We keep getting the same request from contract manufacturers: an arm that loads machines and packs boxes next to people. They run the arms themselves on two shifts and pay for the repairs, so a dead joint can't mean shipping the arm back. One fitter with hand tools should swap a joint on site in half a shift. I want a six-axis collaborative robot arm with a camera at the wrist that sees the part beside the gripper. Plan on 1,000 a year.

It has to carry 12 kg, gripper included, at 1300 mm reach, and repeat within 0.15 mm. The base and shoulder should turn at 100°/s or more, the other joints at 150°/s. Travel each way: 240° at the base and the last joint, 140° elsewhere. Keep it under 40 kg so two people can lift it. If power fails it must hold the full load at any stretch, with no software involved, and it must notice when it bumps someone. There's coolant mist about, so IP54, and no cables outside to snag. Our control box exists: one cable with 48 V, bus and camera data, about 300 W typical. The stand has four M10 on a 182 mm circle and two 6 mm pins, 92 mm either side of centre and 15 mm off the bolt line. The tool face is ISO 9409-1-50-4-M6, with 24 V at 1.5 A for the gripper.

Build cost without the box should be about $9,000. We have CNC mills and lathes, a press, laser and bending, welding, printing, paint and an assembly hall. Regular suppliers do forgings, all kinds of casting, mouldings, rubber, extrusions, springs, gears, heat treatment, grinding and circuit boards.

The designer's answer:

**What full stretch asks of each joint**

I put the shoulder and elbow axes 636.1 mm apart, the elbow and first wrist axes 557.9, and the last axis 106 beyond that. Together they make the 1300 mm. The worst case lies further out: with the last two offsets laid diagonally, the flange centre is √(106² + 113²) = 155 mm past the first wrist axis, so 1349 mm from the shoulder. There the payload's 118 N asks 159 N m. I estimate 119 more for the arm's own weight, so about 278 N m in all. The same sum gives 84 N m of payload at the elbow, about 123 with weight, and 18 at the first wrist joint, about 21 with weight.

The base joint carries no weight in its turning direction. The payload's inertia is 12 × 1.349² = 22 kg m². If the links double that, 281 N m still reaches 120°/s in a third of a second. The fifth joint sees 118 × 0.113 = 13 N m of payload, and the sixth little beyond what an off-centre gripper adds.

For the gearing I weigh planetary units against strain wave reducers. A planetary unit with 3 arcminutes of backlash moves the tool 1.2 mm at 1349 mm, which rules it out at 0.15 mm. Strain wave units cost more, but their crossed roller bearing also carries the link, so a joint needs no other main bearing.

Six tailored joints would be lightest. I draw one joint in three sizes instead, because of the cost aim and the customer's spares shelf.

- **Base and shoulder:** size 32, 120:1. The motor gives 3.9 × 121 × 0.75 = 354 N m, and the reducer's mean limit sets 281. The next size down is rated 140 and would fail at 278.
- **Elbow:** size 25, 100:1, 1.9 × 101 × 0.75 = 144 N m, rated 140. The wrist size, at 35, is far too small.
- **Three wrist joints:** size 17, 100:1, 0.5 × 101 × 0.75 = 38 N m, rated 35.

Speeds come out at 120°/s for the two large joints and 180°/s for the rest, with motors near 2400 and 3000 rpm.

**Links side by side**

A forked elbow would keep the arm in one plane. Folded to 140°, though, tubes of Ø118 and Ø85 would overlap out to about 150 mm from the axis and would need deep slots. So the upper arm runs 181.8 mm beside the base axis and the forearm comes back by 131.5 mm. The links pass each other and the elbow travels 166° each way.

The links are extruded 6061 tubes with 5 mm walls, bored to 2.5 mm near both ends to save mass. Cast links would need long cores and dies of their own. The base, the joint housings and the rounded elbow are A356, gravity die cast. Milling them from solid would turn most of the metal into chips, and pressure dies are hard to pay off at 1,000 to 3,000 a year. Gravity dies also take a sand core, which forms the hollow necks. The round seats are then turned.

**Seams that a fitter can open**

Each joint ends in a spigot that enters the next flange or tube. Radial screws hold it, and a rubber band covers them. An axial bolt flange would need an outside rim that catches sleeves. I size the seams for a stop on the brakes with full load, 570 N m at the shoulder. At the base seam that is 2 × 570 / (32 × 0.0675), about 530 N a screw, against the 740 N I count on from an M4. The price is 32 screws in each shoulder seam.

**Holding the load without power**

A spring-applied disc brake needs a magnet that pulls against its whole clamping spring, 380 N at the shoulder. I use a pin brake instead. A small spring lifts a hardened pin into a three-tooth ratchet on the motor shaft. To release it, the motor eases the tooth off the pin, and the solenoid then has only 2.3 N to overcome. The ratchet sits between two friction facings, so a hard stop slips instead of breaking teeth. Slip is 2 × 0.35 × 380 N × 15.7 mm = 4.2 N m, or about 510 N m at the shoulder. The elbow slips at about 210 and the wrist at 75. Only the wave spring differs between sizes. One hard-wired stop line is the solenoids' only supply, so no processor can keep a brake released once that line is dead.

**Inside a joint**

The hollow motor shaft and the centre tube are 42CrMo4, turned, hardened under their seals and ground. Output flanges, seal plates and motor covers are turned from 6061 bar, which needs no tooling for three sizes. Two magnetic encoder rings, one on the motor shaft and one on the tube that turns with the output, face one board between them. The output ring tells which motor turn it is, so a joint knows its angle within one turn at switch-on. The base and last joint travel 540° in all, so for them the controller must also remember the turn. The large drive boards lose up to 7 W, and an extruded 6063 spreader takes that to the motor cover.

A lip seal closes each running gap, O-rings close the spigots, and die-cut foam lies under the covers. Caps are moulded in PC-ABS and their trims in ABS. The bottom plate is laser-cut 5052. I buy the reducers, motors, bearings, seals, solenoids, encoder rings, camera and connectors.

At the end, a turned body carries the status ring, buttons, tool sockets and tool flange. The camera sits on a milled bracket under a moulded shell, 75 mm beside the last axis and looking parallel to it.

**Wires through the middle**

The wiring runs through the Ø12 bore of each centre tube and plugs in at every board, so each joint unplugs by itself. The base twists 270° over 132 mm of free wire, or 2045°/m. I estimate the wire bears 2550. The last joint twists 3140°/m against an estimated 3950. Both need a life test.

Each joint is built and run in on the bench. Then the arm goes together from the base up: two joints, upper arm, elbow joint, elbow, forearm, three wrist joints and end module, with the wires threaded at each step. Caps and the bottom plate close it. To swap a joint, the fitter takes off the cap, pulls the plugs, lifts two bands and undoes two seams.

**Against the brief**

- **Reach:** met, 1300 mm to the last axis.
- **12 kg with gripper:** missed at full stretch. The shoulder has about 3 N m left of 281, which pays for 25 mm of overhang. The full load is allowed there only with its centre at the flange and at low acceleration, and only if weighing confirms my estimate for the arm. Further out, the controller lowers it. To carry the full load there, the shoulder needs the next reducer size up: the motor's 354 N m then leaves 354 − 278 = 76 N m for overhang and acceleration. The elbow has only 140 − 123 = 17 N m for them, so whether it must grow too has to be worked out. The shoulder joint grows wider, heavier and dearer, and puts a fourth size on the spares shelf. Its housing, its seams and the offsets beside it still have to be worked out.
- **Speed:** met by rating, 120°/s against 100 and 180 against 150.
- **Travel:** met at the joints, 270° at the base and last joint against 240°, 166° at the elbow and 180° elsewhere against 140°. On a wide bench the upper arm meets the top first, so the shoulder's 140° needs a narrow stand; please tell me how wide yours is. Near 180° the elbow meets even a column under the foot. With the fifth joint folded back, the last one can't swing the camera past the first wrist joint. There are no hard stops; the controller guards the wires.
- **Mass:** met as drawn, 32.8 of 40 kg, but to be checked again with the larger shoulder joint. The next reducer size adds about 3.1 × (40/32)³ − 3.1 = 3 kg at the shoulder, which leaves some 4 kg for its larger housing.
- **Repeatability, IP54 and 300 W typical:** to be tested. The joint between tool flange and end body is the weak spot for mist. The 1.8 mm between its bore and screw holes is too narrow for an O-ring, so sealing compound on the faces closes it, and the fitter renews that whenever the flange has been off.
- **Holding without power:** missed for now, because the tool can drop before the brakes catch it. Once caught, the load is held on paper, with 510 against 278 N m at the shoulder, 210 against 123 at the elbow, 75 against 21 at the wrist. Friction is to be tested. A joint can turn up to about 1° before a tooth meets the pin, so the tool may sag by some 40 mm at full stretch. That could crush a hand, so a normally closed relay on each drive board must short the motor's windings when power fails and let the arm sink slowly. The relay's size and place on the board, how slowly the arm then sinks, and how much the shorted motor adds to the 570 N m of a hard stop have to be worked out and tested. At the upper arm's root that stop already takes 580 of a screw's 740 N, so if the motor adds more than some 150 N m, the seams must be made stronger.
- **Noticing contact:** to be tested. I read force from motor current and fit no torque sensors, to save cost. Reducer losses of 25% could hide some 50 N at full reach and 110 N at the elbow. If contact then exceeds the limits of ISO/TS 15066, the joints need torque sensors.
- **Joint swap in half a shift:** to be tested. The base and shoulder joints are the slow ones, with 64 seam screws each, and the arm needs calibrating afterwards, for which I still owe a method with hand tools.
- **Stand, tool face, tool supply and no outside cables:** met. The foot has four 10.5 mm holes on 182 mm and its pin holes at 92 and 15 mm, the tool face four M6 on 50 mm. The sockets get 24 V through a 1.7 A limiter, and the arm's wires all run inside.
- **Single cable:** open. It also carries two stop lines, and you must confirm that your box feeds them.
- **Camera view:** not shown. Lens angle and focus range must be chosen for your gripper's length.
- **Two shifts:** not shown. The life of reducers, bearings and seals must be calculated for your work cycle.
- **Cost:** not costed. The parts list must be priced against your $9,000. Three joint sizes (four with the larger shoulder), the common brake and encoders, extruded tubes and gravity dies serve it.

Three more points stay open. The wrist seams have twenty-two M3 screws each. With eight, a 75 N m stop in bending would ask 2 × 75 / (8 × 0.038), about 490 N, of a screw, and by stress area an M3 grips only 740 × 5.03 / 8.78 = 424 N. In an even ring the camera pod would block some of them, so they stand in two rows of eleven that keep 22.5° away from it. That puts 21% more on the worst screw than an even ring would: 1.21 × 2 × 75 / (22 × 0.038), about 220 N, in that stop, and about 414 N at the 143 N m that the reducer bears for a moment. That is only 10 N below an estimated grip, so the shorted motor's share has to be worked out here too, and the screws still need a load test. The reducer supplier must confirm the base bearing for about 280 N m of steady tilt and 570 in a stop. The camera pod also reaches 46 mm past the tool face, so on that side a gripper must stay within 44 mm of the axis. Does yours?

The model that follows doesn't yet have the larger shoulder reducer or the relays that I ask for above. Both hold up its release, because without them the arm falls short of your 12 kg and could hurt someone beside it.

design.py (build123d, millimetres) builds the pieces and their assembly, and ends with product, the parts list, where each made piece names the folder of its shop programs. Its other words: bodies: what moves as one, the first standing still; joins: how the copies of a body hold; joints: a tree, each at 0 in the pose drawn; stops: copies that meet at the end of a range; couples: gears, screws, belts and cables; followers: pushed along until they touch; springs: their two ends; order: each copy with the way it comes from, and how far; show: about six seconds of the product at work; stands: false if it is held, hung or bolted down; mounted: what a wall, door or bench holds; yearly: how many are made in a year; spec: the ratings, loads, sizes and flows of such a product; drives: what moves each axis; tools: tool points with their payload; harnesses: wires and cables with their ends, holds and runs, cut to length; tolerances: datums, sizes and fits that matter, by piece. Part 1 of 3:

FILE: design.py
"""Six-axis collaborative arm with wrist camera: 12 kg payload, 1300 mm reach."""

import math
from functools import cache

from build123d import *


class Sizes:
    """A set of named sizes."""

    def __init__(self, **sizes):
        vars(self).update(sizes)


# ---------------------------------------------------------------- Axes
SHOULDER_HEIGHT, UPPER_ARM, FOREARM = 165.2, 636.1, 557.9
SHOULDER_OFFSET, ELBOW_OFFSET, WRIST_OFFSET, TOOL_FACE = 181.8, 131.5, 106, 113.15
POSE = {"J1": 94, "J2": 26, "J3": -141, "J4": -23, "J5": -83, "J6": 41}
TRAVEL = {"J1": 270, "J2": 180, "J3": 166, "J4": 180, "J5": 180, "J6": 270}  # each way from home
BASE_TURN = 28

# ---------------------------------------------------------------- Fits and threads
PLAY, PRESS, LEAD_IN = 0.02, 0.015, 0.5  # play and press on the radius, taken on the shaft
TIGHT = 0.02  # press on the radius where nothing else holds: the wave generator on its shaft, and the centre tube in its flange
LARGE_PLAY, LARGE_RADIUS = 0.05, 50  # large spigots take more play
SNUG = 0.005  # on the radius, for all that centres the wave generator; the housing is fine-bored to H6, and warmed by 50 K to take these parts
SLIDE = 0.01  # on the radius: the centre tube in its bearing, and the pilot that centres the tube's other end
PITCH = {2: 0.4, 3: 0.5, 4: 0.7, 5: 0.8, 6: 1}
CLEAR = {3: 3.4, 4: 4.5, 5: 5.5}
CAP_HEAD = {3: (5.5, 2.5), 4: (7, 3), 5: (8.5, 4)}  # head, key
LOW_KEY = {2: 0.9, 3: 2, 4: 2.5}
SUNK = 0.1  # countersunk heads lie this far under the band
DRAW = 0.1  # a countersink lies this much further from the seam than its thread, so the heads' cones wedge the end faces together

# ---------------------------------------------------------------- Seams
# A spigot enters a flange or tube, and radial screws under a rubber band hold it. Radii
# Each M4 grips with 740 N. A stop on the brakes with the full load (570 N m at the shoulder, 240 at the elbow) asks 540 N of one at the base,
# 580 N at the upper arm's root and 560 N at the forearm's, with no help from the end faces
# Each M3 grips with 424 N, and a stop at the wrist (75 N m) asks 220 N of one
# clear: the screws keep this angle from the x axis, at the wrist because the camera pod would block them
# grip: a band is moulded so much under its groove on the radius, to ISO 3302-1 M1 (0.2 either way)
SHOULDER_SEAM = Sizes(name="Shoulder", band_name="Shoulder band", r=74.5, ring=9.4, band=10, rubber=0.9, grip=0.7, spigot=67.5, bore=61, screw=(4, 12), screws=32, dowel=(3, 12))
ELBOW_SEAM = Sizes(name="Elbow", band_name="Elbow band", r=59, ring=3.4, band=10, rubber=0.8, grip=0.45, spigot=52, bore=46, screw=(4, 12), screws=12, dowel=(3, 8))
ARM_SEAM = Sizes(name="Arm", band_name="Elbow band", r=59, ring=3.4, band=10, rubber=0.8, grip=0.45, spigot=54.5, bore=48, screw=(4, 10), screws=20, dowel=None)
ROOT_SEAM = Sizes(**vars(ARM_SEAM) | {"screws": 32})
FORE_SEAM = Sizes(name="Wrist", band_name="Forearm band", r=42.5, ring=3.4, band=10, rubber=0.8, grip=0.45, spigot=38, bore=31.5, screw=(4, 10), screws=20, dowel=None, depth=22)
WRIST_SEAM = Sizes(name="Wrist", band_name="Wrist band", r=42.5, ring=2.3, band=7.8, rubber=0.8, grip=0.45, spigot=38, bore=33, screw=(3, 8), screws=22, clear=22.5, dowel=(2.5, 6))
RUNNING_GAP, SPIGOT_GAP, BAND_LIP = 0.5, 0.2, 0.6
CORD, GROOVE_AT, GROOVE_WIDTH, GROOVE_DEPTH = 1.5, 1.5, 2.15, 1.25  # O-ring on each spigot
# Behind the running gap and the flange's rim, a lip seal in the housing's mouth runs on a hard anodised track of the output flange.
# seat and track: their radii over and under the reducer's; step and seal: how far the track and the seal begin below its face
RIM = Sizes(gap=0.25, collar=3, seat=1, track=2, step=1, seal=0.5)
FACE_SEAL, PAD_SEAL = Sizes(cord=1, width=1.6, depth=0.75), Sizes(cord=1.5, width=2, depth=1.15, r=8.75)  # O-rings in face grooves
DOWEL_DEPTH, DOWEL_PRESS = 5, 0.02  # holes that hold a dowel are reamed this much under size

# ---------------------------------------------------------------- Joints
# Hat-type strain wave reducers with crossed roller bearing, sizes 32, 25 and 17; radii
GEAR_32 = Sizes(size=32, ratio=120, r=71, length=42, outer=29.5, bolts=66, screw=(5, 45), hub=57.5, hub_bolts=50, hub_screw=(5, 16), hub_screws=16, spline=41, cam=14, seals=(44.5, 61), grams=(1450, 1300, 340))
GEAR_25 = Sizes(size=25, ratio=100, r=55, length=34, outer=23, bolts=51, screw=(4, 35), hub=44, hub_bolts=38.5, hub_screw=(4, 12), hub_screws=16, spline=31.5, cam=11, seals=(34, 47), grams=(680, 600, 160))
GEAR_17 = Sizes(size=17, ratio=100, r=40, length=26.5, outer=19.5, bolts=37, screw=(3, 30), hub=31, hub_bolts=27, hub_screw=(3, 10), hub_screws=16, spline=22, cam=8, seals=(23.5, 33.5), grams=(310, 255, 60))
GEAR_SCREWS, CAM_INSET, FLEX_WALL, GEAR_EFFICIENCY = 12, 2.5, 0.5, 0.75
# Frameless 48 V motors: stator radius, its bore, stack, end turns, rated torque, and torque constant in N m/A
# At full joint speed their windings make 39, 39 and 36 V between lines
MOTOR_115 = Sizes(r=57.5, bore=38, stack=25, turns=7, torque=3.9, constant=0.19, wire="AWG14", grams=(880, 320))
MOTOR_94 = Sizes(r=47, bore=32.5, stack=18, turns=5, torque=1.9, constant=0.15, wire="AWG16", grams=(430, 190))  # the elbow's rated torque asks 16 kPa of its air gap
MOTOR_64 = Sizes(r=32, bore=20.5, stack=8, turns=5, torque=0.5, constant=0.14, wire="AWG22", grams=(160, 40))
BEARING = Sizes(bore=12.5, r=18.5, width=7, race=14.4, ball=1.3, boss=20.5, under=4.2)  # 6805 on the motor shaft; under: its depth below the brake floor
TUBE_BEARING = Sizes(bore=7.5, r=10.5, width=4, race=8.4, ball=0.7, at=5, press=0.011)  # 6702, pressed into the motor shaft (a seat within N7) and free on the centre tube; at: its height over the brake floor
SHAFT_SEAL, TUBE_SEAL, SEAL_WIDTH = (12, 16), (7.5, 11), 4
SEAL_LEAD = (0.35, 1.2)  # the cone that opens a seal's lip: rise and length
# out: crossing of the axes to the output face; top: to the top of the cap; skin: radii at bottom, middle and top;
# rim and lid: height on the axis and slant of the planes below and above the trim; bevel: the slope round the cap's sunk panel;
# rated: within both the reducer's mean torque limit and what the motor gives at 75% efficiency; peak: the controller's limit
SHOULDER = Sizes(name="Shoulder", seam=SHOULDER_SEAM, gear=GEAR_32, motor=MOTOR_115, out=100, top=92, skin=(75, 75, 72.5), rim=(49.5, 22), lid=(61, 17.5), edge=5, bevel=5,
                 web=8, plate=5.5, cover=7, pilot=1.5, room=70, bolts=64.5, cover_screw=(4, 16), pillar=(4, 60), pillars=(45, 135, 225, 315), rated=281, peak=353, speed=120)
ELBOW = Sizes(name="Elbow", seam=ELBOW_SEAM, gear=GEAR_25, motor=MOTOR_94, out=76, top=79, skin=(59.5, 61, 58.5), rim=(43, 22), lid=(53, 18), edge=5, bevel=4,
              web=5, plate=4, cover=6, pilot=1.5, room=56, bolts=50.5, cover_screw=(4, 12), pillar=(4, 55), pillars=(0, 120, 240), rated=140, peak=157, speed=180)
WRIST = Sizes(name="Wrist", seam=WRIST_SEAM, gear=GEAR_17, motor=MOTOR_64, out=55, top=60, skin=(43.2, 45, 42), rim=(29.2, 23.5), lid=(36.5, 20.5), edge=4, bevel=3,
              web=3.5, plate=3, cover=5, pilot=1, room=40.5, bolts=37, cover_screw=(3, 10), pillar=(3, 40), pillars=(0, 120, 240), rated=35, peak=54, speed=180)
for s in (SHOULDER_SEAM, ELBOW_SEAM, ROOT_SEAM, ARM_SEAM, FORE_SEAM, WRIST_SEAM):
    s.band_top = s.ring + s.band
    s.skirt = s.band_top + BAND_LIP
    s.depth = getattr(s, "depth", s.skirt - 0.5)
    s.length = s.depth - SPIGOT_GAP
    s.row = s.ring + s.band / 2 - DRAW
    s.dowel_at = (s.spigot + s.bore) / 2
    s.clear = getattr(s, "clear", 180 / s.screws)  # an even ring
for j in (SHOULDER, ELBOW, WRIST):  # heights above the output face
    j.gear_at = j.seam.depth + j.web
    j.plate_at = j.gear_at + j.gear.length
    j.ledge = j.plate_at + j.plate
    j.stack_at = j.ledge + 1 + j.motor.turns
    j.stack_top = j.stack_at + j.motor.stack
    j.deck = j.stack_top + j.motor.turns + 1 + j.pilot
    j.floor = j.deck + j.cover
    j.cam_at = j.gear_at + CAM_INSET
    j.seal_at = j.ledge - BEARING.width - 1 - SEAL_WIDTH
    j.mouth, j.track, j.lip_at = j.gear.r + RIM.seat, j.gear.r - RIM.track, j.gear_at - RIM.seal
    j.amps = round(j.rated / (j.gear.ratio + 1) / GEAR_EFFICIENCY / j.motor.constant, 1)
    j.bottom = j.seam.skirt + RUNNING_GAP - j.out
SHOULDER.cover_screws = (25, 90, 155, 205, 270, 335)
ELBOW.cover_screws = WRIST.cover_screws = (38, 85, 136, 224, 275, 322)
WINDOW = 36  # width of the notch that the motor leads leave by
# Housings: the neck's radius and length, its flare, and the radius of its hollow
BASE_HOUSING = Sizes(name="Base housing", joint=SHOULDER, seam=SHOULDER_SEAM, r=73, reach=SHOULDER_OFFSET - SHOULDER.out, flare=0, hollow=[])
SHOULDER_HOUSING = Sizes(name="Shoulder housing", joint=SHOULDER, seam=ROOT_SEAM, r=59, reach=124, flare=0.16, hollow=[(62, 0), (62, 56), (54, 113), (48, 119)])
ELBOW_HOUSING = Sizes(name="Elbow housing", joint=ELBOW, seam=ARM_SEAM, r=59, reach=76, flare=0, hollow=[(53, 0), (53, 67), (48, 72)])
WRIST_HOUSING = Sizes(name="Wrist housing", joint=WRIST, seam=WRIST_SEAM, r=42.5, reach=WRIST_OFFSET - WRIST.out, flare=0, hollow=[])
CAP_WALL, CAP_PANEL, CAP_LAP, GASKET, GASKET_GAP = 2.4, 1.2, 1.5, 2.5, 1.7
THIN_GASKET, REBATE = 1.5, 1  # closed-cell foam under the closing plate and the camera shell
BEND_X, BEND_Z, BEND_WALL, BEND_BULGE = 60, ELBOW_OFFSET - ELBOW.out, 4.5, 0.08  # the rounded elbow
TUBE_WALL = 5
RELIEF = Sizes(wall=2.5, start=6, ramp=6, depth=140)  # both ends of a link tube are bored thinner behind the spigot
KEEPER = Sizes(width=1.8, thick=1.1, play=0.15, depth=3, draft=0.015, angles=(65, 129, 231, 295))  # ribs that centre a trim in its housing
UPPER_TUBE = UPPER_ARM - SHOULDER_HOUSING.reach - ELBOW_HOUSING.reach
FORE_TUBE = FOREARM - BEND_X - WRIST_HOUSING.reach

# ---------------------------------------------------------------- Shaft, brake, encoders and boards, alike in all six joints
SHAFT = Sizes(bore=9, nose=11, rotor=14, collar=15, tail=12.45, flats=23, groove=11.95, groove_width=1.3, top=12.8)
TUBE = Sizes(bore=6, r=7.5, seat=7)
WASHER_GAP = 0.7
# Heights from here on count from the brake floor, the top of the motor cover
# Pin brake. A wave spring squeezes the ratchet between two facings, whose washers the shaft's flats drive.
CLUTCH = Sizes(r=18.5, recess=2.2, spacer=2.5, washer=1.21, facing=1, spring=(13, 17), free=3.7, fitted=2.4, play=0.05)
CLUTCH.spring_at = CLUTCH.spacer + CLUTCH.washer - BEARING.under
# Spring loads in N. At friction 0.35 the ratchets slip at 4.2, 2.1 and 0.74 N m, or 510, 210 and 75 at the joints; the reducers bear 892, 369 and 143 for a moment
SHOULDER.spring, ELBOW.spring, WRIST.spring = Sizes(load=380, waves=4, thick=0.78), Sizes(load=190, waves=4, thick=0.39), Sizes(load=67, waves=3, thick=0.39)  # the shoulder's has two nested turns
RATCHET = Sizes(at=CLUTCH.spring_at + CLUTCH.fitted + CLUTCH.washer + CLUTCH.facing, thick=1.9, bore=12.6, tip=27, teeth=3, root=7, land=3)
CLUTCH.top = RATCHET.at + RATCHET.thick + CLUTCH.facing + CLUTCH.washer
# The pin rises through the ratchet in 4 ms; a tooth gap takes 5 ms to pass at full speed
CATCH = Sizes(x=-RATCHET.tip, r=3.5, length=7.3, top=RATCHET.at - 0.5, lift=3, bore=2.15)
GUIDE = Sizes(r=5, flange=6, bottom=-5, floor=-4, vent=1)
SPRING = Sizes(wire=0.35, outer=4, coils=8, free=12, fitted=6)  # 2.3 N released, 1.1 N engaged
SOLENOID = Sizes(x=CATCH.x - 1.6, depth=13, width=16, at=CATCH.top + CATCH.lift, height=20, plunger=6, pole=6, rod=2, ears=12.5, ears_at=10, ear=(7, 1.5))
POSTS, POST_RADIUS, POST_LUG, LOW_POST, HIGH_POST, BOARD = (55, 108, 252, 305), 32, 4, 16, 9, 1.6
# Nonius encoder rings with 1.5 mm poles: the field dies away so fast that each sensor gets 0.4% of the other ring's.
# The motor's ring gives the joint angle, and the output's says which motor turn it is.
# Each ring's hub slides on its seat (the motor's 0.5 either way, the output's 0.8), and two set screws lock it against a 0.4 feeler on the 1 mm sensor.
# pairs and pole: the master track's pole pairs and pole width; rows: the distance between the iC-MU150's two rows of Hall elements
ENCODER = Sizes(r=17.5, height=4.6, face=1.3, pairs=32, pole=1.5, rows=3.6, gap=1.4, board=28, hole=8.5, header=(0, 23), screw=(2, 3), screw_at=1.5, screws=(135, 225))
ENCODER.master = ENCODER.pairs * ENCODER.pole / math.pi  # radius of the master track, which the outer row reads
ENCODER.nonius = ENCODER.master - ENCODER.rows  # radius of the nonius track, which the inner row reads
ENCODER.chip = round((ENCODER.master + ENCODER.nonius) / 2, 1)  # the package's centre lies between the tracks
ENCODER_BOARD_AT = LOW_POST
ENCODER.motor_at, ENCODER.output_at = ENCODER_BOARD_AT - ENCODER.gap - ENCODER.height, ENCODER_BOARD_AT + BOARD + ENCODER.gap
DRIVE_BOARD_AT = ENCODER_BOARD_AT + BOARD + HIGH_POST
GROMMET = Sizes(r=8, lip=9.5, flange=1.5, bore=4, last_bore=3)
# Under each cap: the height of the cable tie, and the free lengths to the plugs (power, bus)
SHOULDER.leads = Sizes(tie=18, tube=(54, 36), neck=(67, 100), motor=129, thermistor=104)
ELBOW.leads = Sizes(tie=24, tube=(58, 30), neck=(58, 37), motor=116, thermistor=89)
WRIST.leads = Sizes(tie=13, tube=(40, 25), neck=(52, 38), motor=84, thermistor=69)
BRAKE_LEADS = 22
CLIP = Sizes(pad=14, thick=1.5, width=6, bore=4, eye=9, at=55)  # one in each end of the forearm tube
# Drive boards: radius, the edge of the cable bay, and the sockets (x, y, angle)
LARGE_BOARD = Sizes(name="Large drive board", r=46, bay=39, sockets={"J1": (-5, 15, 0), "J2": (-15, 0, 90), "J3": (19, 16, 0), "J4": (20, 1, 90), "J5": (4.2, -24, 0), "J6": (-28, 17, 0), "J8": (-20, -15, 0), "J9": (32, 2, 90)})
WRIST_BOARD = Sizes(name="Wrist drive board", r=39, bay=28, sockets={"J1": (-15, -17.5, -90), "J2": (-15, 0, 90), "J3": (-15, 17.5, -90), "J4": (15, 3, 90), "J5": (3, -30, 0), "J6": (-28, 15, 90), "J8": (2, 29, 0), "J9": (23, -2, 90)},
                    peg=1.7, pegs=[(5.5, -27.5), (5.5, -32.5)])
SHOULDER.board, ELBOW.board, WRIST.board = LARGE_BOARD, LARGE_BOARD, WRIST_BOARD
# The large board's bridge loses up to 7 W. Vias, a gap pad under each row of transistors and a spreader lead them to the motor cover:
# the board's underside stays within 22 K of the cover, and the transistors within 35 K. Spreader sizes count from the joint's axis
GAP_PAD = Sizes(width=8, free=1.5, fitted=1)
SPREADER = Sizes(x=LARGE_BOARD.sockets["J5"][0], length=18, tip=11, wall=(29, 35), toe=42, foot=4, shelf=4, channel=(22, 3), screws=(4.5, 38.2), corner=0.4)
SPREADER.top = DRIVE_BOARD_AT - GAP_PAD.fitted
SPREADER.pads = (SPREADER.tip + GAP_PAD.width / 2, SPREADER.wall[1] - GAP_PAD.width / 2)

# ---------------------------------------------------------------- Base
BASE = Sizes(r=101.5, foot=12, cone=(99, 73), height=SHOULDER_HEIGHT - SHOULDER.out, bolts=91, bolt=10.5, pocket=22, pocket_at=98, pocket_floor=14, blend=3,
             pins=(92, -15), strap=(92, 15), pin=6.02, slot=8, room=90, lobe=28.5, rib=8, recess=4, spot_face=1.2, seat=22, seat_at=11.8)
CLOSING = Sizes(r=95, sheet=1.9, scallop=76, scallop_width=28, flank=60, land=7.9, gasket=4.8, screws=(72, 30))
EARTH = Sizes(r=74, angle=135, height=22, rib=9, face=12, lug=1)  # earth screw
GLAND = Sizes(angle=45, height=30, face=84, pad=76, thread=20, seat=34, cable=11)  # the seat takes a 24 mm socket

# ---------------------------------------------------------------- End module; heights from the crossing of J5 and J6
END = Sizes(ring_at=-94, bottom=-99, ring=40.5, disc=6, bolts=36.5, screws=8, port_at=-75, port_face=39, port_seat=14, port=8, flat=41,
            sockets=(60, -60), buttons=(-115, -160), board=31, board_posts=(20, 160, 250), board_bolts=25, pilot=1.5, spacer=3, tie_post=(-21, -6), pipe=(3, 9))
ISO_9409 = Sizes(r=31.5, bolts=25, recess=15.75, depth=6, dowel=6)  # ISO 9409-1-50-4-M6
IO_SOCKETS = {"J1": (-10, 11, 0), "J2": (-9, -0.5, 90), "J3": (4, 21, 0), "J4": (9, -20, 0), "J5": (-6, -13, 0), "J6": (21, -2.5, 90), "J7": (-14, -13, 0), "J8": (19.5, -14, 90)}
IO_NETS = {"J3": "TOOL DI0 DI1 DI2 DO0 DO1 DO2 GND", "J4": "TOOL DI3 DO3 AI GND", "J5": "POINT GND", "J6": "VIDEO_P VIDEO_N GND +5V +24V LIGHT", "J7": "GRIP GND", "J8": "FREE GND VISION GND"}
IO_BOARD_AT = END.bottom + END.pilot + END.spacer
# Camera pod: rows of height, half width and front; the shell meets the bracket at x = seam
POD_ROWS = [(-163, 31.5, 96), (-143, 33, 97.5), (-123, 34.3, 98.5), (-103, 35, 99), (-85, 35, 98.5), (-72, 33.7, 95.5), (-62, 31, 89.5), (-55, 26.5, 81), (-50, 18, 68)]
POD = Sizes(axis=75, face=-159, back=47, seam=56, wall=2.6, floor=3.5, pad=(22, 30), pad_at=-76, cable=13, light=16, opening=16.25, seal_at=1.7, window=10, screws=((24, -118), (23, -148)), pad_screws=(6.5, 11))
# The light's O-ring enters the shell's opening from inside, over a cone to ISO 3601-2: the sealing land's height, the cone's angle and their blend
POD_LEAD = Sizes(land=2.5, angle=18, blend=1)
CROWN_SEAM = Sizes(at=-88, width=0.8, depth=0.4)
CAMERA = Sizes(side=30, top=-106, bottom=-138, lens=9, screws=(10, -122))
KEY = Sizes(size=(13, 22), at=(66, 33.6, -86), slant=4, thick=0.8, lead=4, tail=3.5)

UP, DOWN = (Align.CENTER, Align.CENTER, Align.MIN), (Align.CENTER, Align.CENTER, Align.MAX)


# ================================================================ Helpers
def polar(r, angle):
    return r * math.cos(math.radians(angle)), r * math.sin(math.radians(angle))


def spaced(count):
    """Even angles that straddle zero."""
    return [(k + 0.5) * 360 / count for k in range(count)]


def circle_of(r, angles, z=0):
    return [Pos(*polar(r, a), z) for a in angles]


def chamfered(points):
    """A line of points; a third number breaks that corner by so much."""
    out = []
    for k, (x, y, *size) in enumerate(points):
        for other in (points[k - 1], points[(k + 1) % len(points)]) if size else ():
            share = size[0] / math.dist((x, y), other[:2])
            out.append((x + (other[0] - x) * share, y + (other[1] - y) * share))
        if not size:
            out.append((x, y))
    return out


def half_section(points):
    """A face to revolve about z, from (radius, height) points."""
    return Face(Wire.make_polygon([(r, 0, z) for r, z in chamfered(points)]))


def ring_section(bore, r, z0, z1):
    return half_section([(bore, z0), (r, z0), (r, z1), (bore, z1)])


def sliding(r):
    """The radius of a register that slides into a bore of radius r."""
    return r - (LARGE_PLAY if r > LARGE_RADIUS else PLAY)


def core_depth(d, depth):
    return depth + 2 * PITCH[d]


def tapped_hole(d, depth):
    """Blind thread with its deeper core hole, down from the current locations."""
    Cylinder(d / 2, depth, align=DOWN, mode=Mode.SUBTRACT)
    Cylinder((d - PITCH[d]) / 2, core_depth(d, depth), align=DOWN, mode=Mode.SUBTRACT)


def face_groove(seal, r):
    """An O-ring's groove in the face at the current locations."""
    add(Solid.revolve(ring_section(r - seal.width / 2, r + seal.width / 2, -seal.depth, seal.depth), 360, Axis.Z), mode=Mode.SUBTRACT)


def slanted(height, slant, lift=0):
    """A plane that rises toward the neck."""
    a = math.radians(slant)
    return Plane((0, 0, height), x_dir=(math.cos(a), 0, math.sin(a)), z_dir=(-math.sin(a), 0, math.cos(a))).offset(lift)


def radial(r, angles, z):
    """Places on a cylinder, z outward."""
    return [Rot(0, 0, a) * Pos(r, 0, z) * Rot(0, 90, 0) for a in angles]


def loop_through(points):
    return Wire([Edge.make_spline(points, periodic=True, parameters=list(range(len(points) + 1)))])


# ================================================================ Seams
def seam_angles(s):
    """Two even rows of screws, one on each side of the x axis."""
    row = s.screws // 2
    step = (180 - 2 * s.clear) / (row - 1)
    return [side + s.clear + k * step for side in (0, 180) for k in range(row)]


def spigot_profile(s):
    r, groove_end = sliding(s.spigot), GROOVE_AT + GROOVE_WIDTH
    return [(s.bore, -1), (r, -1), (r, GROOVE_AT), (s.spigot - GROOVE_DEPTH, GROOVE_AT), (s.spigot - GROOVE_DEPTH, groove_end), (r, groove_end), (r, s.length, LEAD_IN), (s.bore, s.length)]


@cache
def spigot(s):
    """The spigot that a casting ends in, with O-ring groove, radial threads and dowel hole."""
    with BuildPart() as part:
        revolve(half_section(spigot_profile(s)).rotate(Axis.Z, 180), Axis.Z)
        with Locations(radial(s.spigot, seam_angles(s), s.row)):
            Cylinder(s.screw[0] / 2, s.spigot - s.bore + 1, align=DOWN, mode=Mode.SUBTRACT)
        if s.dowel:
            with Locations((s.dowel_at, 0, s.length)):
                Cylinder(s.dowel[0] / 2 + 0.05, DOWEL_DEPTH, align=DOWN, mode=Mode.SUBTRACT)
    return part.part


def seam_screws(s):
    return radial(s.r - s.rubber - SUNK, seam_angles(s), s.row)


def countersink(s):
    return 2.24 * s.screw[0] + 2 * (SUNK + DRAW)


def countersinks(s):
    return radial(s.r - s.rubber, seam_angles(s), s.row + DRAW)


def seam_holes(s, place=Location()):
    """Countersunk radial holes in the floor of a band's groove."""
    r, mouth = CLEAR[s.screw[0]] / 2, countersink(s) / 2
    tool = Solid.revolve(half_section([(0, 0.1), (mouth + 0.1, 0.1), (r, r - mouth), (r, s.spigot - s.r), (0, s.spigot - s.r)]), 360, Axis.Z)
    with Locations([place * p for p in countersinks(s)]):
        add(tool, mode=Mode.SUBTRACT)


def make_band(s):
    with BuildPart() as band:
        revolve(ring_section(s.r - s.rubber - s.grip, s.r, s.ring, s.band_top), Axis.Z)
    return band.part


def band_groove(s):
    return [(s.r, s.ring), (s.r - s.rubber, s.ring), (s.r - s.rubber, s.band_top), (s.r, s.band_top)]


def relief(s):
    bore, thin, start = s.r - TUBE_WALL, s.r - RELIEF.wall, s.depth + RELIEF.start
    return [(bore, start), (thin, start + RELIEF.ramp), (thin, RELIEF.depth - RELIEF.ramp), (bore, RELIEF.depth)]


def tube_end(s):
    return [*reversed(relief(s)), (s.r - TUBE_WALL, s.depth), (s.spigot, s.depth), (s.spigot, 0, LEAD_IN), (s.r, 0, 0.3), *band_groove(s)]


def make_link_tube(root, tip, length):
    with BuildPart() as tube:
        revolve(half_section(tube_end(root) + [(r, length - z, *c) for r, z, *c in reversed(tube_end(tip))]), Axis.Z)
        seam_holes(root)
        seam_holes(tip, Pos(0, 0, length) * Rot(180, 0, 0))
    return tube.part


# ================================================================ Base
def closing_outline(grow=0):
    with BuildSketch() as outline:
        Circle(CLOSING.r)
        with PolarLocations(CLOSING.scallop + 15, 4):
            Trapezoid(CLOSING.scallop_width + 60 / math.tan(math.radians(CLOSING.flank)), 30, CLOSING.flank, rotation=90, mode=Mode.SUBTRACT)
        fillet([v for v in outline.vertices() if abs(v.X * v.Y) > 1], 8)
        if grow:
            offset(amount=grow)
    return outline.sketch


def closing_screws():
    a, b = CLOSING.screws
    return [(sx * x, sy * y) for x, y in ((a, b), (b, a)) for sx, sy in ((1, 1), (1, -1), (-1, -1), (-1, 1))]


GLAND_PLACE = radial(GLAND.face, [GLAND.angle], GLAND.height)[0]
EARTH_PLACE = Rot(0, 0, EARTH.angle) * Pos(EARTH.r, 0, EARTH.height) * Rot(180, 0, 0)


def base_room():
    """The hollow of the base: walls round the bolt pockets, ribs for the screws and a pad for the gland stand in it."""
    with BuildPart() as room:
        revolve(half_section([(0, -5), (BASE.room, -5), (BASE.room - 1, BASE.foot + 4), (SHOULDER_SEAM.bore + 7, BASE.height - 7, 3), (0, BASE.height - 7)]), Axis.Z)
        with Locations(circle_of(BASE.pocket_at, range(0, 360, 90), -6)):
            Cone(BASE.lobe, BASE.lobe + 2.5, BASE.height, align=UP, mode=Mode.SUBTRACT)
        for x, y in closing_screws():
            with BuildSketch(Plane.XY.offset(-6)):
                SlotCenterPoint((1.1 * x, 1.1 * y), (x, y), BASE.rib)
            extrude(amount=BASE.height, taper=-2, mode=Mode.SUBTRACT)
        with BuildSketch(Plane.XY.offset(EARTH.height - BASE.spot_face)):
            SlotCenterPoint(polar(EARTH.r + 10, EARTH.angle), polar(EARTH.r, EARTH.angle), EARTH.rib)
        extrude(amount=BASE.height, taper=-2, mode=Mode.SUBTRACT)
        with BuildSketch(Plane.XY.offset(-6)):
            with PolarLocations(GLAND.pad, 1, GLAND.angle):
                RectangleRounded(30, GLAND.seat + 4, 4, align=(Align.MIN, Align.CENTER))
        extrude(amount=BASE.height, taper=-2, mode=Mode.SUBTRACT)
    return room.part


def base_body(under=0):
    """The cone as cast, with its bolt pockets; under is stock on the foot."""
    room = base_room()
    with BuildPart() as pocket:
        Cone(BASE.pocket, BASE.pocket + 2, BASE.height - BASE.foot, align=UP)
        fillet(pocket.edges().sort_by(Axis.Z)[0], BASE.blend)
    with BuildPart() as body:
        revolve(half_section([(0, -under), (BASE.r + under / 24, -under), (BASE.r - 0.5, BASE.foot), (BASE.cone[0], BASE.foot + 0.5), (BASE.cone[1], BASE.height), (0, BASE.height)]), Axis.Z)
        add(room, mode=Mode.SUBTRACT)
        with Locations(circle_of(BASE.pocket_at, range(0, 360, 90), BASE.pocket_floor)):
            add(pocket.part, mode=Mode.SUBTRACT)
    return body.part


def make_base():
    body, top, recess = base_body(), spigot(SHOULDER_SEAM), closing_outline(0.5)
    land = recess - closing_outline(0.5 - CLOSING.land)
    with BuildPart() as base:
        add(body)
        Hole(SHOULDER_SEAM.bore)
        add(Pos(0, 0, BASE.height) * top)
        extrude(recess, BASE.recess, mode=Mode.SUBTRACT)
        extrude(land, BASE.recess + REBATE, mode=Mode.SUBTRACT)
        with Locations(EARTH_PLACE):
            Cylinder(EARTH.face / 2, 3, align=UP, mode=Mode.SUBTRACT)
            tapped_hole(4, 8.5)
        with PolarLocations(BASE.bolts, 4):
            Hole(BASE.bolt / 2)
        with Locations(circle_of(BASE.bolts, range(0, 360, 90), BASE.seat_at)):  # spot faces for ISO 7089 M10 washers
            Cylinder(BASE.seat / 2, BASE.height, align=UP, mode=Mode.SUBTRACT)
        with BuildSketch():
            with Locations(BASE.pins):
                Circle(BASE.pin / 2)
            with Locations((-BASE.pins[0], BASE.pins[1])):
                SlotOverall(BASE.slot, BASE.pin)
            with Locations(BASE.strap):  # tapped M4 for a bonding strap to the stand
                Circle(2)
        extrude(amount=BASE.pocket_floor + 1, mode=Mode.SUBTRACT)
        with Locations([Pos(x, y, BASE.recess) * Rot(180, 0, 0) for x, y in closing_screws()]):
            tapped_hole(3, 7)
        with Locations(GLAND_PLACE):
            Cylinder(GLAND.seat / 2, 20, align=UP, mode=Mode.SUBTRACT)
            Cylinder(GLAND.thread / 2, 14, align=DOWN, mode=Mode.SUBTRACT)
    return base.part


def make_thin_gasket(outline, width):
    with BuildPart() as gasket:
        with BuildSketch():
            add(outline)
            offset(amount=-width, mode=Mode.SUBTRACT)
        extrude(amount=THIN_GASKET)
    return gasket.part


def make_base_gasket():
    return make_thin_gasket(closing_outline(), CLOSING.gasket)


def make_closing_plate():
    outline = closing_outline()
    with BuildPart() as plate:
        extrude(outline, CLOSING.sheet)
        with Locations(closing_screws()):
            Hole(CLEAR[3] / 2)
    return plate.part


# ================================================================ Housings, caps and elbow
def skin_radius(j, z):
    t = (z - j.bottom) / (j.top - j.bottom)
    return j.skin[0] * (1 - t) * (1 - 2 * t) + 4 * j.skin[1] * t * (1 - t) + j.skin[2] * t * (2 * t - 1)


@cache
def barrel(j, wall=0):
    """The skin that housing, trim and cap share, with the cap's sunk panel; with a wall, the room inside it."""
    (r0, r1, r2), top, panel = (r - wall for r in j.skin), j.top - wall, j.bolts - j.pillar[0] - 1
    with BuildPart() as part:
        with BuildSketch(Plane.XZ.rotated((0, 0, 180))) as section:
            with BuildLine():
                ThreePointArc((r0, j.bottom), (r1, (j.bottom + j.top) / 2), (skin_radius(j, top) - wall, top))
                Polyline((skin_radius(j, top) - wall, top), (panel, top), (panel - j.bevel, top - CAP_PANEL), (0, top - CAP_PANEL), (0, j.bottom), (r0, j.bottom))
            make_face()
            fillet(section.vertices().group_by(Axis.Y)[-1].sort_by(Axis.X)[-1], j.edge - wall)
        revolve(axis=Axis.Z)
    return part.part


def neck(h):
    """The side branch: round at its mouth, and flowing into the barrel at its foot."""
    j, around, steps = h.joint, 72, 12
    high, low = j.rim[0] + j.skin[2] * math.tan(math.radians(j.rim[1])) - 0.5, -j.bottom - 0.3
    rows = [[] for _ in range(steps + 1)]
    for k in range(around):
        c, s = polar(1, 180 + k * 360 / around)
        y, z = s * (skin_radius(j, 0) - 1.3), c * (high + low + c * (high - low)) / 2
        foot, mouth = Vector(math.sqrt((skin_radius(j, z) - 0.3) ** 2 - y * y), y, z), Vector(h.reach, h.r * s, h.r * c)
        way, normal = Vector(-1, h.flare * s * (0.6 + 0.4 * c * c), h.flare * c), Vector(foot.X, foot.Y, 0)
        knee = mouth + way * ((foot - mouth).dot(normal) / way.dot(normal))
        for i, row in enumerate(rows):
            t = i / steps
            row.append(mouth * (1 - t) ** 2 + knee * 2 * t * (1 - t) + foot * t * t)
    blend = Face.make_surface_from_array_of_points([row + row[:1] for row in rows], 0.005, min_deg=3)
    foot, mouth = blend.edges().filter_by(lambda edge: edge.is_closed).sort_by(Axis.X)
    root = scale(mouth, 0.8, about=(0, 0, 0)).edge().translate((-0.8 * h.reach - 10, 0, 0))
    return Solid(Shell([Face(Wire([mouth])), blend, Face.make_surface_from_curves(foot, root), Face(Wire([root]))])).fix()


def neck_end(h):
    return Pos(h.reach, 0, 0) * Rot(0, 90, 0)


def neck_hollow(h, beyond=1):
    """The cored way through the neck: over the motor's wall, with a notch for the motor leads."""
    j, end = h.joint, h.reach + h.seam.length + beyond
    with BuildPart() as wall:
        with Locations((0, 0, j.deck - j.out)):
            Cylinder(j.skin[0] - 0.2, 200, rotation=(0, 0, 180), align=DOWN)
        with Locations((j.skin[0], 0, j.stack_top + 0.5 - j.out)):
            Box(2 * j.skin[0], WINDOW, 50, align=UP, mode=Mode.SUBTRACT)
    with BuildPart() as hollow:
        revolve(Rot(0, 90, 0) * half_section([(0, 0), *(h.hollow or [(h.seam.bore, 0)]), (h.seam.bore, end), (0, end)]), Axis.X)
        add(wall.part, mode=Mode.SUBTRACT)
    return hollow.part


def housing_bore(j):
    """Seal seat, reducer seat, stator seat, the motor cover's register and the room for the brake."""
    stop = j.lip_at + SEAL_WIDTH
    return [(r, u - j.out, *c) for r, u, *c in [
        (j.mouth + LEAD_IN, j.bottom + j.out), (j.mouth, j.bottom + j.out + LEAD_IN), (j.mouth, stop), (j.gear.r, stop, 0.3), (j.gear.r, j.ledge), (j.motor.r, j.ledge, LEAD_IN),
        (j.motor.r, j.stack_top), (j.motor.r - 1, j.stack_top), (j.motor.r - 1, j.deck, 0.3), (j.room, j.deck), (j.room, j.out + j.top)]]


def gear_thread(j):
    return j.gear.screw[1] - j.gear.outer - j.plate + 1.5


def cover_thread(j):
    return j.cover_screw[1] - j.cover + 1.5


def make_housing(h):
    j = h.joint
    skin, branch, hollow, end = barrel(j), neck(h), neck_hollow(h), spigot(h.seam)
    with BuildPart() as housing:
        add(skin)
        add(branch)
        split(bisect_by=slanted(*j.rim), keep=Keep.BOTTOM)
        revolve(half_section([(0, j.bottom), *housing_bore(j), (0, j.top)]), Axis.Z, mode=Mode.SUBTRACT)
        add(hollow, mode=Mode.SUBTRACT)
        add(neck_end(h) * end)
        with Locations([p * Rot(180, 0, 0) for p in circle_of(j.gear.bolts, spaced(GEAR_SCREWS), j.ledge - j.out)]):
            tapped_hole(j.gear.screw[0], gear_thread(j))
        with Locations(circle_of(j.bolts, j.cover_screws, j.deck - j.out)):
            tapped_hole(j.cover_screw[0], cover_thread(j))
    return housing.part


def pillar_top(j):
    return j.floor + j.pillar[1] - j.out


def cap_outside(j):
    """The cap as a solid, with the notches that its screws lie in."""
    skin, d = barrel(j), j.pillar[0]
    with BuildPart() as part:
        add(skin)
        for angle in j.pillars:
            with BuildSketch(Plane.XY.offset(pillar_top(j) + CAP_WALL).rotated((0, 0, angle))):
                with Locations((j.bolts + 8, 0)):
                    SlotCenterToCenter(16, 2 * d + 0.6)
            extrude(amount=8, taper=-3, mode=Mode.SUBTRACT)
    return part.part


def cap_room(j):
    """The room under the cap, less the pads under the notches."""
    room, d = barrel(j, CAP_WALL), j.pillar[0]
    with BuildPart() as part:
        add(room)
        for angle in j.pillars:
            with BuildSketch(Plane.XY.offset(pillar_top(j)).rotated((0, 0, angle))):
                with Locations((j.bolts + 8, 0)):
                    SlotCenterToCenter(16, 2 * d + 4.4)
            extrude(amount=10, taper=-3, mode=Mode.SUBTRACT)
    return part.part


def skin_edge(j, cut, inset):
    """Points round the skin where a slanted plane (height, slant) cuts it."""
    slope = math.tan(math.radians(cut[1]))
    plan = [polar(skin_radius(j, cut[0] + slope * polar(j.skin[1], angle)[0]) - inset, angle) for angle in range(0, 360, 5)]
    return [Vector(x, y, cut[0] + slope * x) for x, y in plan]


def lap(j, play):
    """The tapered plug that gives the cap its lip and the trim its rebate."""
    return Solid.make_loft([loop_through([p + Vector(0, 0, z) for p in skin_edge(j, j.lid, CAP_WALL / 2 + play - z / 10)]) for z in (-CAP_LAP + play, 0.3)], ruled=True)


def make_cap(j):
    outside, room, lip = cap_outside(j), cap_room(j), lap(j, 0)
    with BuildPart() as cap:
        add(outside)
        split(bisect_by=slanted(*j.lid))
        add(lip)
        add(room, mode=Mode.SUBTRACT)
        with Locations(circle_of(j.bolts, j.pillars, pillar_top(j))):
            Cylinder(CLEAR[j.pillar[0]] / 2, CAP_WALL, align=UP, mode=Mode.SUBTRACT)
    return cap.part


def keepers(j):
    """Ribs inside the trim that reach down through the gasket into the housing, with a lead-in at their tips."""
    slope, outer, ribs = math.tan(math.radians(j.rim[1])), j.room - KEEPER.play, []
    for angle in KEEPER.angles:
        rim = j.rim[0] + slope * polar(j.room, angle)[0]
        root, wall, inner = rim + GASKET_GAP + 0.7, skin_radius(j, rim) - CAP_WALL + 0.5, outer - KEEPER.thick
        tip = rim - KEEPER.depth
        draft = lambda z: KEEPER.draft * (z - tip)
        side = chamfered([(inner, tip), (outer - draft(root), tip, 0.5), (outer, root), (wall, root), (wall, j.top), (inner - draft(j.top), j.top)])
        flanks = [Wire.make_polygon([(r, way * (KEEPER.width / 2 + draft(z)), z) for r, z in side]) for way in (-1, 1)]
        ribs.append(Rot(0, 0, angle) * Solid.make_loft(flanks, ruled=True))
    return ribs


def make_trim(j):
    skin, room, rebate, ribs = barrel(j), barrel(j, CAP_WALL), lap(j, -0.1), keepers(j)
    with BuildPart() as trim:
        add(skin)
        split(bisect_by=slanted(*j.rim, GASKET_GAP))
        add(room, mode=Mode.SUBTRACT)
        add(ribs)
        split(bisect_by=slanted(*j.lid), keep=Keep.BOTTOM)
        add(rebate, mode=Mode.SUBTRACT)
    return trim.part


def gasket_edge(j, inset):
    """The rim's outline in its own plane."""
    return [(p.X / math.cos(math.radians(j.rim[1])), p.Y) for p in skin_edge(j, j.rim, inset)]


GASKET_EDGES = (0.2, 3.4)


def make_gasket(j):
    with BuildPart() as gasket:
        extrude(Face(loop_through(gasket_edge(j, GASKET_EDGES[0])), [loop_through(gasket_edge(j, GASKET_EDGES[1]))]), GASKET, dir=(0, 0, 1))
    return gasket.part


BEND_ENDS = (Pos(0, 0, BEND_Z), Pos(BEND_X, 0, 0) * Rot(0, 90, 0))


def bend(wall=0):
    """The elbow's skin, through sections that fan from the J3 face to the forearm; with a wall, its room."""
    big, small, first, loops = ELBOW_SEAM.r, WRIST_SEAM.r, 3 * bool(wall), []
    for k in range(9):
        c, s = (abs(v) for v in polar(1, first + k * (90 - 2 * first) / 8))
        inner = Vector(BEND_X - (BEND_X - big) * c, 0, BEND_Z - (BEND_Z - small) * s) - Vector(s, 0, c) * wall * 0.7
        across = (Vector(BEND_X - (BEND_X + big) * c, 0, BEND_Z - (BEND_Z + small) * s) - inner) * (1 + BEND_BULGE * (2 * s * c) ** 2)
        plane = Plane(inner + across / 2, x_dir=-across, z_dir=across.cross(Vector(0, 1, 0)))
        a, b = across.length / 2 - wall, small + (big - small) * c - wall
        loops.append(loop_through([plane.from_local_coords((polar(a, t)[0], polar(b, t)[1])) for t in range(0, 360, 12)]))
    return Solid.make_loft(loops)


def make_elbow():
    ends = [(place, s, spigot(s)) for place, s in zip(BEND_ENDS, (ELBOW_SEAM, FORE_SEAM))]
    with BuildPart() as elbow:
        add(bend())
        add(bend(BEND_WALL), mode=Mode.SUBTRACT)
        for place, s, end in ends:
            with Locations(place):
                Cylinder(s.bore, 20, mode=Mode.SUBTRACT)
                add(end)
    return elbow.part


# ================================================================ Turned parts of a joint; z = 0 is the joint's output face
def flange_profile(j):
    """Its collar is the pilot on the outside of the reducer's output ring."""
    s, g = j.seam, j.gear
    rim, top, step = j.mouth - RIM.gap, j.gear_at + RIM.collar, j.gear_at - RIM.step
    return [(s.spigot, 0, LEAD_IN), (s.r, 0, LEAD_IN), *band_groove(s), (s.r, s.skirt), (rim, s.skirt), (rim, step, 0.3), (j.track, step), (j.track, top - SEAL_LEAD[1]), (j.track - SEAL_LEAD[0], top),
            (g.hub, top, LEAD_IN), (g.hub, j.gear_at), (TUBE.seat, j.gear_at, 0.2), (TUBE.seat, s.depth), (s.spigot, s.depth)]


def flange_dowels(j):
    return [(j.seam.dowel_at, 0), (-j.gear.hub_bolts, 0)]


def make_output_flange(j):
    with BuildPart() as flange:
        revolve(half_section(flange_profile(j)), Axis.Z)
        seam_holes(j.seam)
        with Locations(circle_of(j.gear.hub_bolts, spaced(j.gear.hub_screws))):
            Hole(CLEAR[j.gear.hub_screw[0]] / 2)
        with Locations(flange_dowels(j)):
            Hole((j.seam.dowel[0] - DOWEL_PRESS) / 2)
        with Locations((0, 0, j.gear_at)):
            face_groove(FACE_SEAL, j.gear.seals[0])
    return flange.part


def centre_tube_profile(j):
    """Pressed into the flange; its ground outside runs in the tube seal and slides in the upper bearing."""
    foot, r, seat, ring = TUBE.seat + TIGHT, TUBE.r - SLIDE, TUBE.seat - SLIDE, j.floor + ENCODER.output_at
    cone, top = ring - 1, ring + ENCODER.height + 0.5
    return [(TUBE.bore, j.seam.depth, 0.4), (foot, j.seam.depth, 0.3), (foot, j.gear_at), (r, j.gear_at), (r, cone - 1.8), (seat, cone), (seat, top, 0.2), (TUBE.bore, top, 0.4)]


def make_centre_tube(j):
    with BuildPart() as tube:
        revolve(half_section(centre_tube_profile(j)), Axis.Z)
    return tube.part


def seal_plate_profile(j):
    """A light press in the bore that centres the reducer."""
    seat, seal, rim, bore = j.ledge - BEARING.width, j.seal_at, j.gear.r + PRESS, BEARING.r + 0.01
    return [(SHAFT.rotor, seal - 1.2), (BEARING.boss, seal - 1.2, LEAD_IN), (BEARING.boss, j.plate_at), (rim, j.plate_at, 0.3), (rim, j.ledge, LEAD_IN),
            (bore, j.ledge, LEAD_IN), (bore, seat), (SHAFT_SEAL[1], seat, 0.3), (SHAFT_SEAL[1], seal), (SHAFT.rotor, seal)]


def make_seal_plate(j):
    with BuildPart() as plate:
        revolve(half_section(seal_plate_profile(j)), Axis.Z)
        with Locations(circle_of(j.gear.bolts, spaced(GEAR_SCREWS), j.ledge)):
            Hole(CLEAR[j.gear.screw[0]] / 2)
        with Locations((0, 0, j.plate_at)):
            face_groove(FACE_SEAL, j.gear.seals[1])
    return plate.part


def motor_cover_profile(j):
    mouth, seat, register = j.floor - BEARING.under - BEARING.width, j.floor - BEARING.under + WASHER_GAP, j.motor.r - 1 - SNUG
    return [(BEARING.r, mouth, LEAD_IN), (BEARING.boss, mouth, 0.3), (BEARING.boss, j.deck - j.pilot), (register, j.deck - j.pilot, 0.3), (register, j.deck), (j.room - 0.3, j.deck, LEAD_IN),
            (j.room - 0.3, j.floor, 0.3), (CLUTCH.r + 1, j.floor), (CLUTCH.r + 1, j.floor - CLUTCH.recess), (SHAFT.collar, j.floor - CLUTCH.recess), (SHAFT.collar, seat), (BEARING.r, seat)]


SOLENOID_SCREWS = [(SOLENOID.x, y) for y in (-SOLENOID.ears, SOLENOID.ears)]
SPREADER_SCREWS = [(SPREADER.x + side * SPREADER.screws[0], -SPREADER.screws[1]) for side in (-1, 1)]


def cover_posts(j):
    """M3 threads for the boards, the solenoid and the heat spreader."""
    return [polar(POST_RADIUS, angle) for angle in POSTS] + SOLENOID_SCREWS + SPREADER_SCREWS * (j.board is LARGE_BOARD)


def make_motor_cover(j):
    with BuildPart() as cover:
        revolve(half_section(motor_cover_profile(j)), Axis.Z)
        with Locations(circle_of(j.bolts, j.cover_screws, j.floor)):
            Hole(CLEAR[j.cover_screw[0]] / 2)
        with Locations(circle_of(j.bolts, j.pillars, j.floor)):
            Hole(j.pillar[0] / 2)
        with Locations([Pos(x, y, j.floor) for x, y in cover_posts(j)]):
            Hole(1.5)
        with Locations((CATCH.x, 0, j.floor)):
            Hole(GUIDE.r)
    return cover.part


def shaft_profile(j):
    """The seal's track is smaller than the journal, so the front bearing passes over it freely."""
    nose, hub, front, track = j.cam_at + SEAL_WIDTH + 0.5, j.cam_at + j.gear.cam + 4.5, j.ledge - BEARING.width - 0.5, SHAFT_SEAL[0]
    rotor, rear, top, journal = j.stack_at - 0.5, j.floor - BEARING.under, j.floor + SHAFT.top, BEARING.bore + SNUG
    socket, floor = TUBE_BEARING.r - TUBE_BEARING.press, j.floor + TUBE_BEARING.at
    return [(SHAFT.bore, nose), (SHAFT.nose + TIGHT, nose, LEAD_IN), (SHAFT.nose + TIGHT, hub), (track - SEAL_LEAD[0], hub), (track, hub + SEAL_LEAD[1]), (track, front), (journal, front, 0.2), (journal, j.ledge),
            (SHAFT.rotor, j.ledge), (SHAFT.rotor, rotor - 2), (SHAFT.collar, rotor - 2), (SHAFT.collar, rotor), (SHAFT.rotor - PLAY, rotor), (SHAFT.rotor - PLAY, rear - BEARING.width, 0.3),
            (journal, rear - BEARING.width), (journal, rear), (SHAFT.tail, rear + 0.5), (SHAFT.tail, top, 0.3), (socket, top, 0.2), (socket, floor), (SHAFT.bore, floor)]


def make_motor_shaft(j):
    groove = j.floor + CLUTCH.top
    with BuildPart() as shaft:
        revolve(half_section(shaft_profile(j)), Axis.Z)
        revolve(ring_section(SHAFT.groove, SHAFT.collar, groove, groove + SHAFT.groove_width), Axis.Z, mode=Mode.SUBTRACT)
        with Locations(circle_of(SHAFT.flats / 2 + 2, (90, 270), j.floor - CLUTCH.recess)):  # flats that drive the clutch washers
            Box(20, 4, 20, align=UP, mode=Mode.SUBTRACT)
    return shaft.part


# ================================================================ Brake
def make_clutch_washer():
    with BuildSketch() as bore:
        Circle(SHAFT.tail + 2 * CLUTCH.play)
        Rectangle(2 * CLUTCH.r, SHAFT.flats + 2 * CLUTCH.play, mode=Mode.INTERSECT)
    with BuildPart() as washer:
        with BuildSketch():
            Circle(CLUTCH.r)
            add(bore.sketch, mode=Mode.SUBTRACT)
        extrude(amount=CLUTCH.washer)
    return washer.part

def make_ratchet():
    """Tapered teeth, which spring when they strike the pin."""
    foot = CLUTCH.r - 1
    with BuildPart() as ratchet:
        with BuildSketch() as outline:
            Circle(CLUTCH.r)
            with PolarLocations(0, RATCHET.teeth):
                Polygon((foot, -RATCHET.root / 2), (RATCHET.tip, -RATCHET.land / 2), (RATCHET.tip, RATCHET.land / 2), (foot, RATCHET.root / 2), align=None)
            fillet([v for v in outline.vertices() if math.hypot(v.X, v.Y) < CLUTCH.r + 1], 3)
            fillet([v for v in outline.vertices() if math.hypot(v.X, v.Y) > RATCHET.tip], 1)
            Circle(RATCHET.bore, mode=Mode.SUBTRACT)
        extrude(amount=RATCHET.thick)
    return ratchet.part


def catch_pin_profile():
    r, bottom, seat = CATCH.r - PLAY, CATCH.top - CATCH.length, GUIDE.floor + SPRING.fitted
    return [(0, seat), (CATCH.bore, seat), (CATCH.bore, bottom), (r, bottom, 0.3), (r, CATCH.top), (0, CATCH.top)]


def make_catch_pin():
    with BuildPart() as pin:
        revolve(half_section(catch_pin_profile()), Axis.Z)
    return pin.part


def pin_guide_profile():
    r = GUIDE.r + PRESS
    return [(GUIDE.vent, GUIDE.bottom), (r, GUIDE.bottom, 0.3), (r, 0), (GUIDE.flange, 0), (GUIDE.flange, CATCH.top), (CATCH.r, CATCH.top, 0.3), (CATCH.r, GUIDE.floor), (GUIDE.vent, GUIDE.floor)]


def make_pin_guide():
    with BuildPart() as guide:
        revolve(half_section(pin_guide_profile()), Axis.Z)
    return guide.part


def make_brake_spring():
    with BuildPart() as spring:
        revolve(ring_section(SPRING.outer / 2 - SPRING.wire, SPRING.outer / 2, 0, SPRING.fitted), Axis.Z)
    return spring.part


# ================================================================ Boards
def solenoid_notch():
    with Locations((SOLENOID.x + SOLENOID.depth / 2 + 1, 0)):
        RectangleRounded(40, SOLENOID.width + 2, 1, align=(Align.MAX, Align.CENTER), mode=Mode.SUBTRACT)


def make_encoder_board():
    with BuildPart() as board:
        with BuildSketch():
            Circle(ENCODER.board)
            for angle in POSTS:
                SlotCenterPoint(polar(POST_RADIUS - 5, angle), polar(POST_RADIUS, angle), 2 * POST_LUG)
            Circle(ENCODER.hole, mode=Mode.SUBTRACT)
            solenoid_notch()
        extrude(amount=BOARD)
        with Locations(circle_of(POST_RADIUS, POSTS)):
            Hole(1.6)
    return board.part


def make_drive_board(b):
    with BuildPart() as board:
        with BuildSketch():
            Circle(b.r)
            Circle(GROMMET.r, mode=Mode.SUBTRACT)
            solenoid_notch()
            with Locations((b.bay, 0)):  # the bay that the cables come up through
                RectangleRounded(20, WINDOW, 3, align=(Align.MIN, Align.CENTER), mode=Mode.SUBTRACT)
            if b is WRIST_BOARD:
                for angle in WRIST.pillars[1:]:
                    SlotCenterPoint(polar(WRIST.bolts + 3, angle), polar(WRIST.bolts, angle), 7, mode=Mode.SUBTRACT)
                with Locations(b.pegs):  # of the motor's socket
                    Circle(b.peg / 2, mode=Mode.SUBTRACT)
        extrude(amount=BOARD)
        with Locations(circle_of(POST_RADIUS, POSTS)):
            Hole(1.6)
    return board.part


def spreader_section():
    """Foot, wall and shelf, in y and z. The shelf dips under the legs of the motor's terminal, and rises over the encoder ring."""
    s, (inner, outer), (near, depth) = SPREADER, SPREADER.wall, SPREADER.channel
    far, under, knee = outer - GAP_PAD.width, s.top - s.shelf, s.tip + GAP_PAD.width
    return [(-y, z) for y, z in [(inner, 0), (s.toe, 0), (s.toe, s.foot), (outer, s.foot), (outer, s.top), (far, s.top), (far, s.top - depth), (near, s.top - depth), (near, s.top),
                                 (s.tip, s.top), (s.tip, under), (knee, under), (knee, under - depth), (inner, under - depth)]]


def make_heat_spreader():
    with BuildPart() as spreader:
        with BuildSketch(Plane.YZ.offset(SPREADER.x)) as section:
            Polygon(*reversed(spreader_section()), align=None)
            fillet(section.vertices(), SPREADER.corner)
        extrude(amount=SPREADER.length / 2, both=True)
        with Locations(SPREADER_SCREWS):
            Hole(CLEAR[3] / 2)
    return spreader.part


def make_io_board():
    with BuildPart() as board:
        Cylinder(END.board, BOARD, align=UP)
        with Locations(circle_of(END.board_bolts, END.board_posts)):
            Hole(1.6)
        with Locations(END.tie_post):
            Hole(3.3)
    return board.part


# ================================================================ End module and camera; x points to the camera
END_SEAM = Pos(0, 0, -WRIST.out)
PAD_SCREWS = [(side * POD.pad_screws[0], POD.pad_at + way * POD.pad_screws[1]) for side in (1, -1) for way in (1, -1)]
SHELL_SCREWS = [(side * y, z) for y, z in POD.screws for side in (1, -1)]
CAMERA_SCREWS = [(side * CAMERA.screws[0], CAMERA.screws[1]) for side in (1, -1)]
LAMP_ANGLES = (45, 90, 135, 225, 270, 315)
LAMP_HOLE_AT = END.ring_at - END.pipe[0] / 2 - 0.2


def facing_x(x, points, way=1):
    return [Pos(x, y, z) * Rot(0, way * 90, 0) for y, z in points]


def make_end_body():
    s, top = WRIST_SEAM, spigot(WRIST_SEAM)
    with BuildPart() as body:
        revolve(half_section([(s.bore, END.bottom, 0.3), (END.ring, END.bottom, 0.3), (END.ring, END.ring_at), (s.r, END.ring_at, 0.3), (s.r, -WRIST.out, 0.3), (s.bore, -WRIST.out)]).rotate(Axis.Z, 180), Axis.Z)
        add(END_SEAM * top)
        with Locations((END.flat, 0, POD.pad_at)):  # the flat that the camera bracket sits on
            Box(5, 40, POD.pad[1] + 0.2, align=(Align.MIN, Align.CENTER, Align.CENTER), mode=Mode.SUBTRACT)
        with Locations(facing_x(END.flat, [(0, POD.pad_at)])):
            Cylinder(POD.cable / 2, 12, align=DOWN, mode=Mode.SUBTRACT)
        with Locations(facing_x(END.flat, PAD_SCREWS)):
            Cylinder(1.5, 12, align=DOWN, mode=Mode.SUBTRACT)
        with Locations(radial(END.port_face, END.sockets + END.buttons, END.port_at)):
            Cylinder(END.port_seat / 2, 5, align=UP, mode=Mode.SUBTRACT)
            Cylinder(END.port / 2, 8, align=DOWN, mode=Mode.SUBTRACT)
        with Locations(radial(END.ring, LAMP_ANGLES, LAMP_HOLE_AT)):  # for the light pipes
            Cylinder(END.pipe[0] / 2, END.pipe[1], align=DOWN, mode=Mode.SUBTRACT)
        with Locations([p * Rot(180, 0, 0) for p in circle_of(END.bolts, spaced(END.screws), END.bottom)]):
            tapped_hole(3, 8.5)
        with Locations((-END.bolts, 0, END.bottom)):
            Cylinder(1.55, DOWEL_DEPTH, align=UP, mode=Mode.SUBTRACT)
    return body.part


def light_ring_profile():
    return [(END.ring + 0.4, END.bottom + 0.25), (WRIST_SEAM.r, END.bottom + 0.25), (WRIST_SEAM.r - 0.1, END.ring_at), (END.ring + 0.3, END.ring_at)]


def make_light_ring():
    with BuildPart() as ring:
        revolve(half_section(light_ring_profile()), Axis.Z)
    return ring.part


def tool_flange_profile():
    face, shoulder, pilot = -TOOL_FACE, END.bottom - END.disc, WRIST_SEAM.bore - PLAY
    return [(0, face + ISO_9409.depth), (ISO_9409.recess, face + ISO_9409.depth), (ISO_9409.recess, face, LEAD_IN), (ISO_9409.r - 0.01, face, LEAD_IN), (ISO_9409.r - 0.01, shoulder),
            (WRIST_SEAM.r, shoulder, 1.5), (WRIST_SEAM.r, END.bottom, 0.3), (pilot, END.bottom), (pilot, END.bottom + END.pilot, LEAD_IN), (0, END.bottom + END.pilot)]


FLANGE_COUNTERBORE = (6, 3.2)


def make_tool_flange():
    with BuildPart() as flange:
        revolve(half_section(tool_flange_profile()), Axis.Z)
        with Locations([p * Rot(180, 0, 0) for p in circle_of(ISO_9409.bolts, spaced(4), -TOOL_FACE)]):
            tapped_hole(6, 9)
        with Locations((ISO_9409.bolts, 0, -TOOL_FACE)):
            Cylinder(ISO_9409.dowel / 2, ISO_9409.depth + 1, align=UP, mode=Mode.SUBTRACT)
        with Locations([p * Rot(180, 0, 0) for p in circle_of(END.bolts, spaced(END.screws), END.bottom - END.disc)]):
            CounterBoreHole(CLEAR[3] / 2, FLANGE_COUNTERBORE[0] / 2, FLANGE_COUNTERBORE[1])
        with Locations((-END.bolts, 0, END.bottom)):
            Hole((3 - DOWEL_PRESS) / 2)
        with Locations(circle_of(END.board_bolts, END.board_posts, END.bottom + END.pilot) + [Pos(*END.tie_post, END.bottom + END.pilot)]):
            tapped_hole(3, 6.5)
    return flange.part


def pod_body(wall=0, floor=0):
    """The camera shell's skin, lofted through D-shaped sections; with a wall and a floor, its room."""
    loops = []
    for k, (z, half, front) in enumerate(POD_ROWS):
        lean = (k / (len(POD_ROWS) - 1)) ** 4  # toward the crown the wall lies under the skin, not beside it
        fall = 0.06 * lean
        z, half, deep = z - wall * lean, half - wall * (1 - 0.5 * lean), front - POD.seam + 2 - wall * (1 - 0.5 * lean)
        points = [Vector(POD.seam - 2 + deep * a, half * b, z - fall * deep * a) for a, b in ((0, 1), (0.4, 0.97), (0.76, 0.8), (0.95, 0.42), (1, 0), (0.95, -0.42), (0.76, -0.8), (0.4, -0.97), (0, -1))]
        loops.append(Wire([Edge.make_spline(points, [Vector(1, -0.025, -fall), Vector(-1, -0.025, fall)]), Edge.make_line(points[-1], points[0])]))
    with BuildPart() as body:
        add(Solid.make_loft(loops))
        split(bisect_by=Plane((POD.seam, 0, POD.face + floor), z_dir=(-0.02, 0, 1)))  # draft on the bottom
        split(bisect_by=Plane.YZ.offset(POD.seam - bool(wall)))
    return body.part


KEY_PLACES = [Pos(KEY.at[0], side * KEY.at[1], KEY.at[2]) * Rot(0, 0, -side * KEY.slant) * Rot(-side * 90, 0, 0) for side in (1, -1)]
BOSS_DEPTH, DIMPLES = 7.6, [(70, y, POD.face + 1.4) for y in (-23, 23)]


def key_pocket(depth=3):
    with BuildPart() as pocket:
        with BuildSketch():
            RectangleRounded(KEY.size[0] + 0.6, KEY.size[1] + 0.6, 4.3)
        extrude(amount=depth, taper=-2)
        Cylinder(KEY.lead / 2, 4, align=DOWN)
    return pocket.part


def pod_room():
    """The room in the camera shell, less its four screw bosses."""
    room = pod_body(POD.wall, POD.floor)
    with BuildPart() as part:
        add(room)
        with Locations(facing_x(POD.seam, SHELL_SCREWS)):
            Cone(2.8, 3.4, 45, align=UP, mode=Mode.SUBTRACT)
            Cone(1.25, 1.1, BOSS_DEPTH, align=UP)
    return part.part
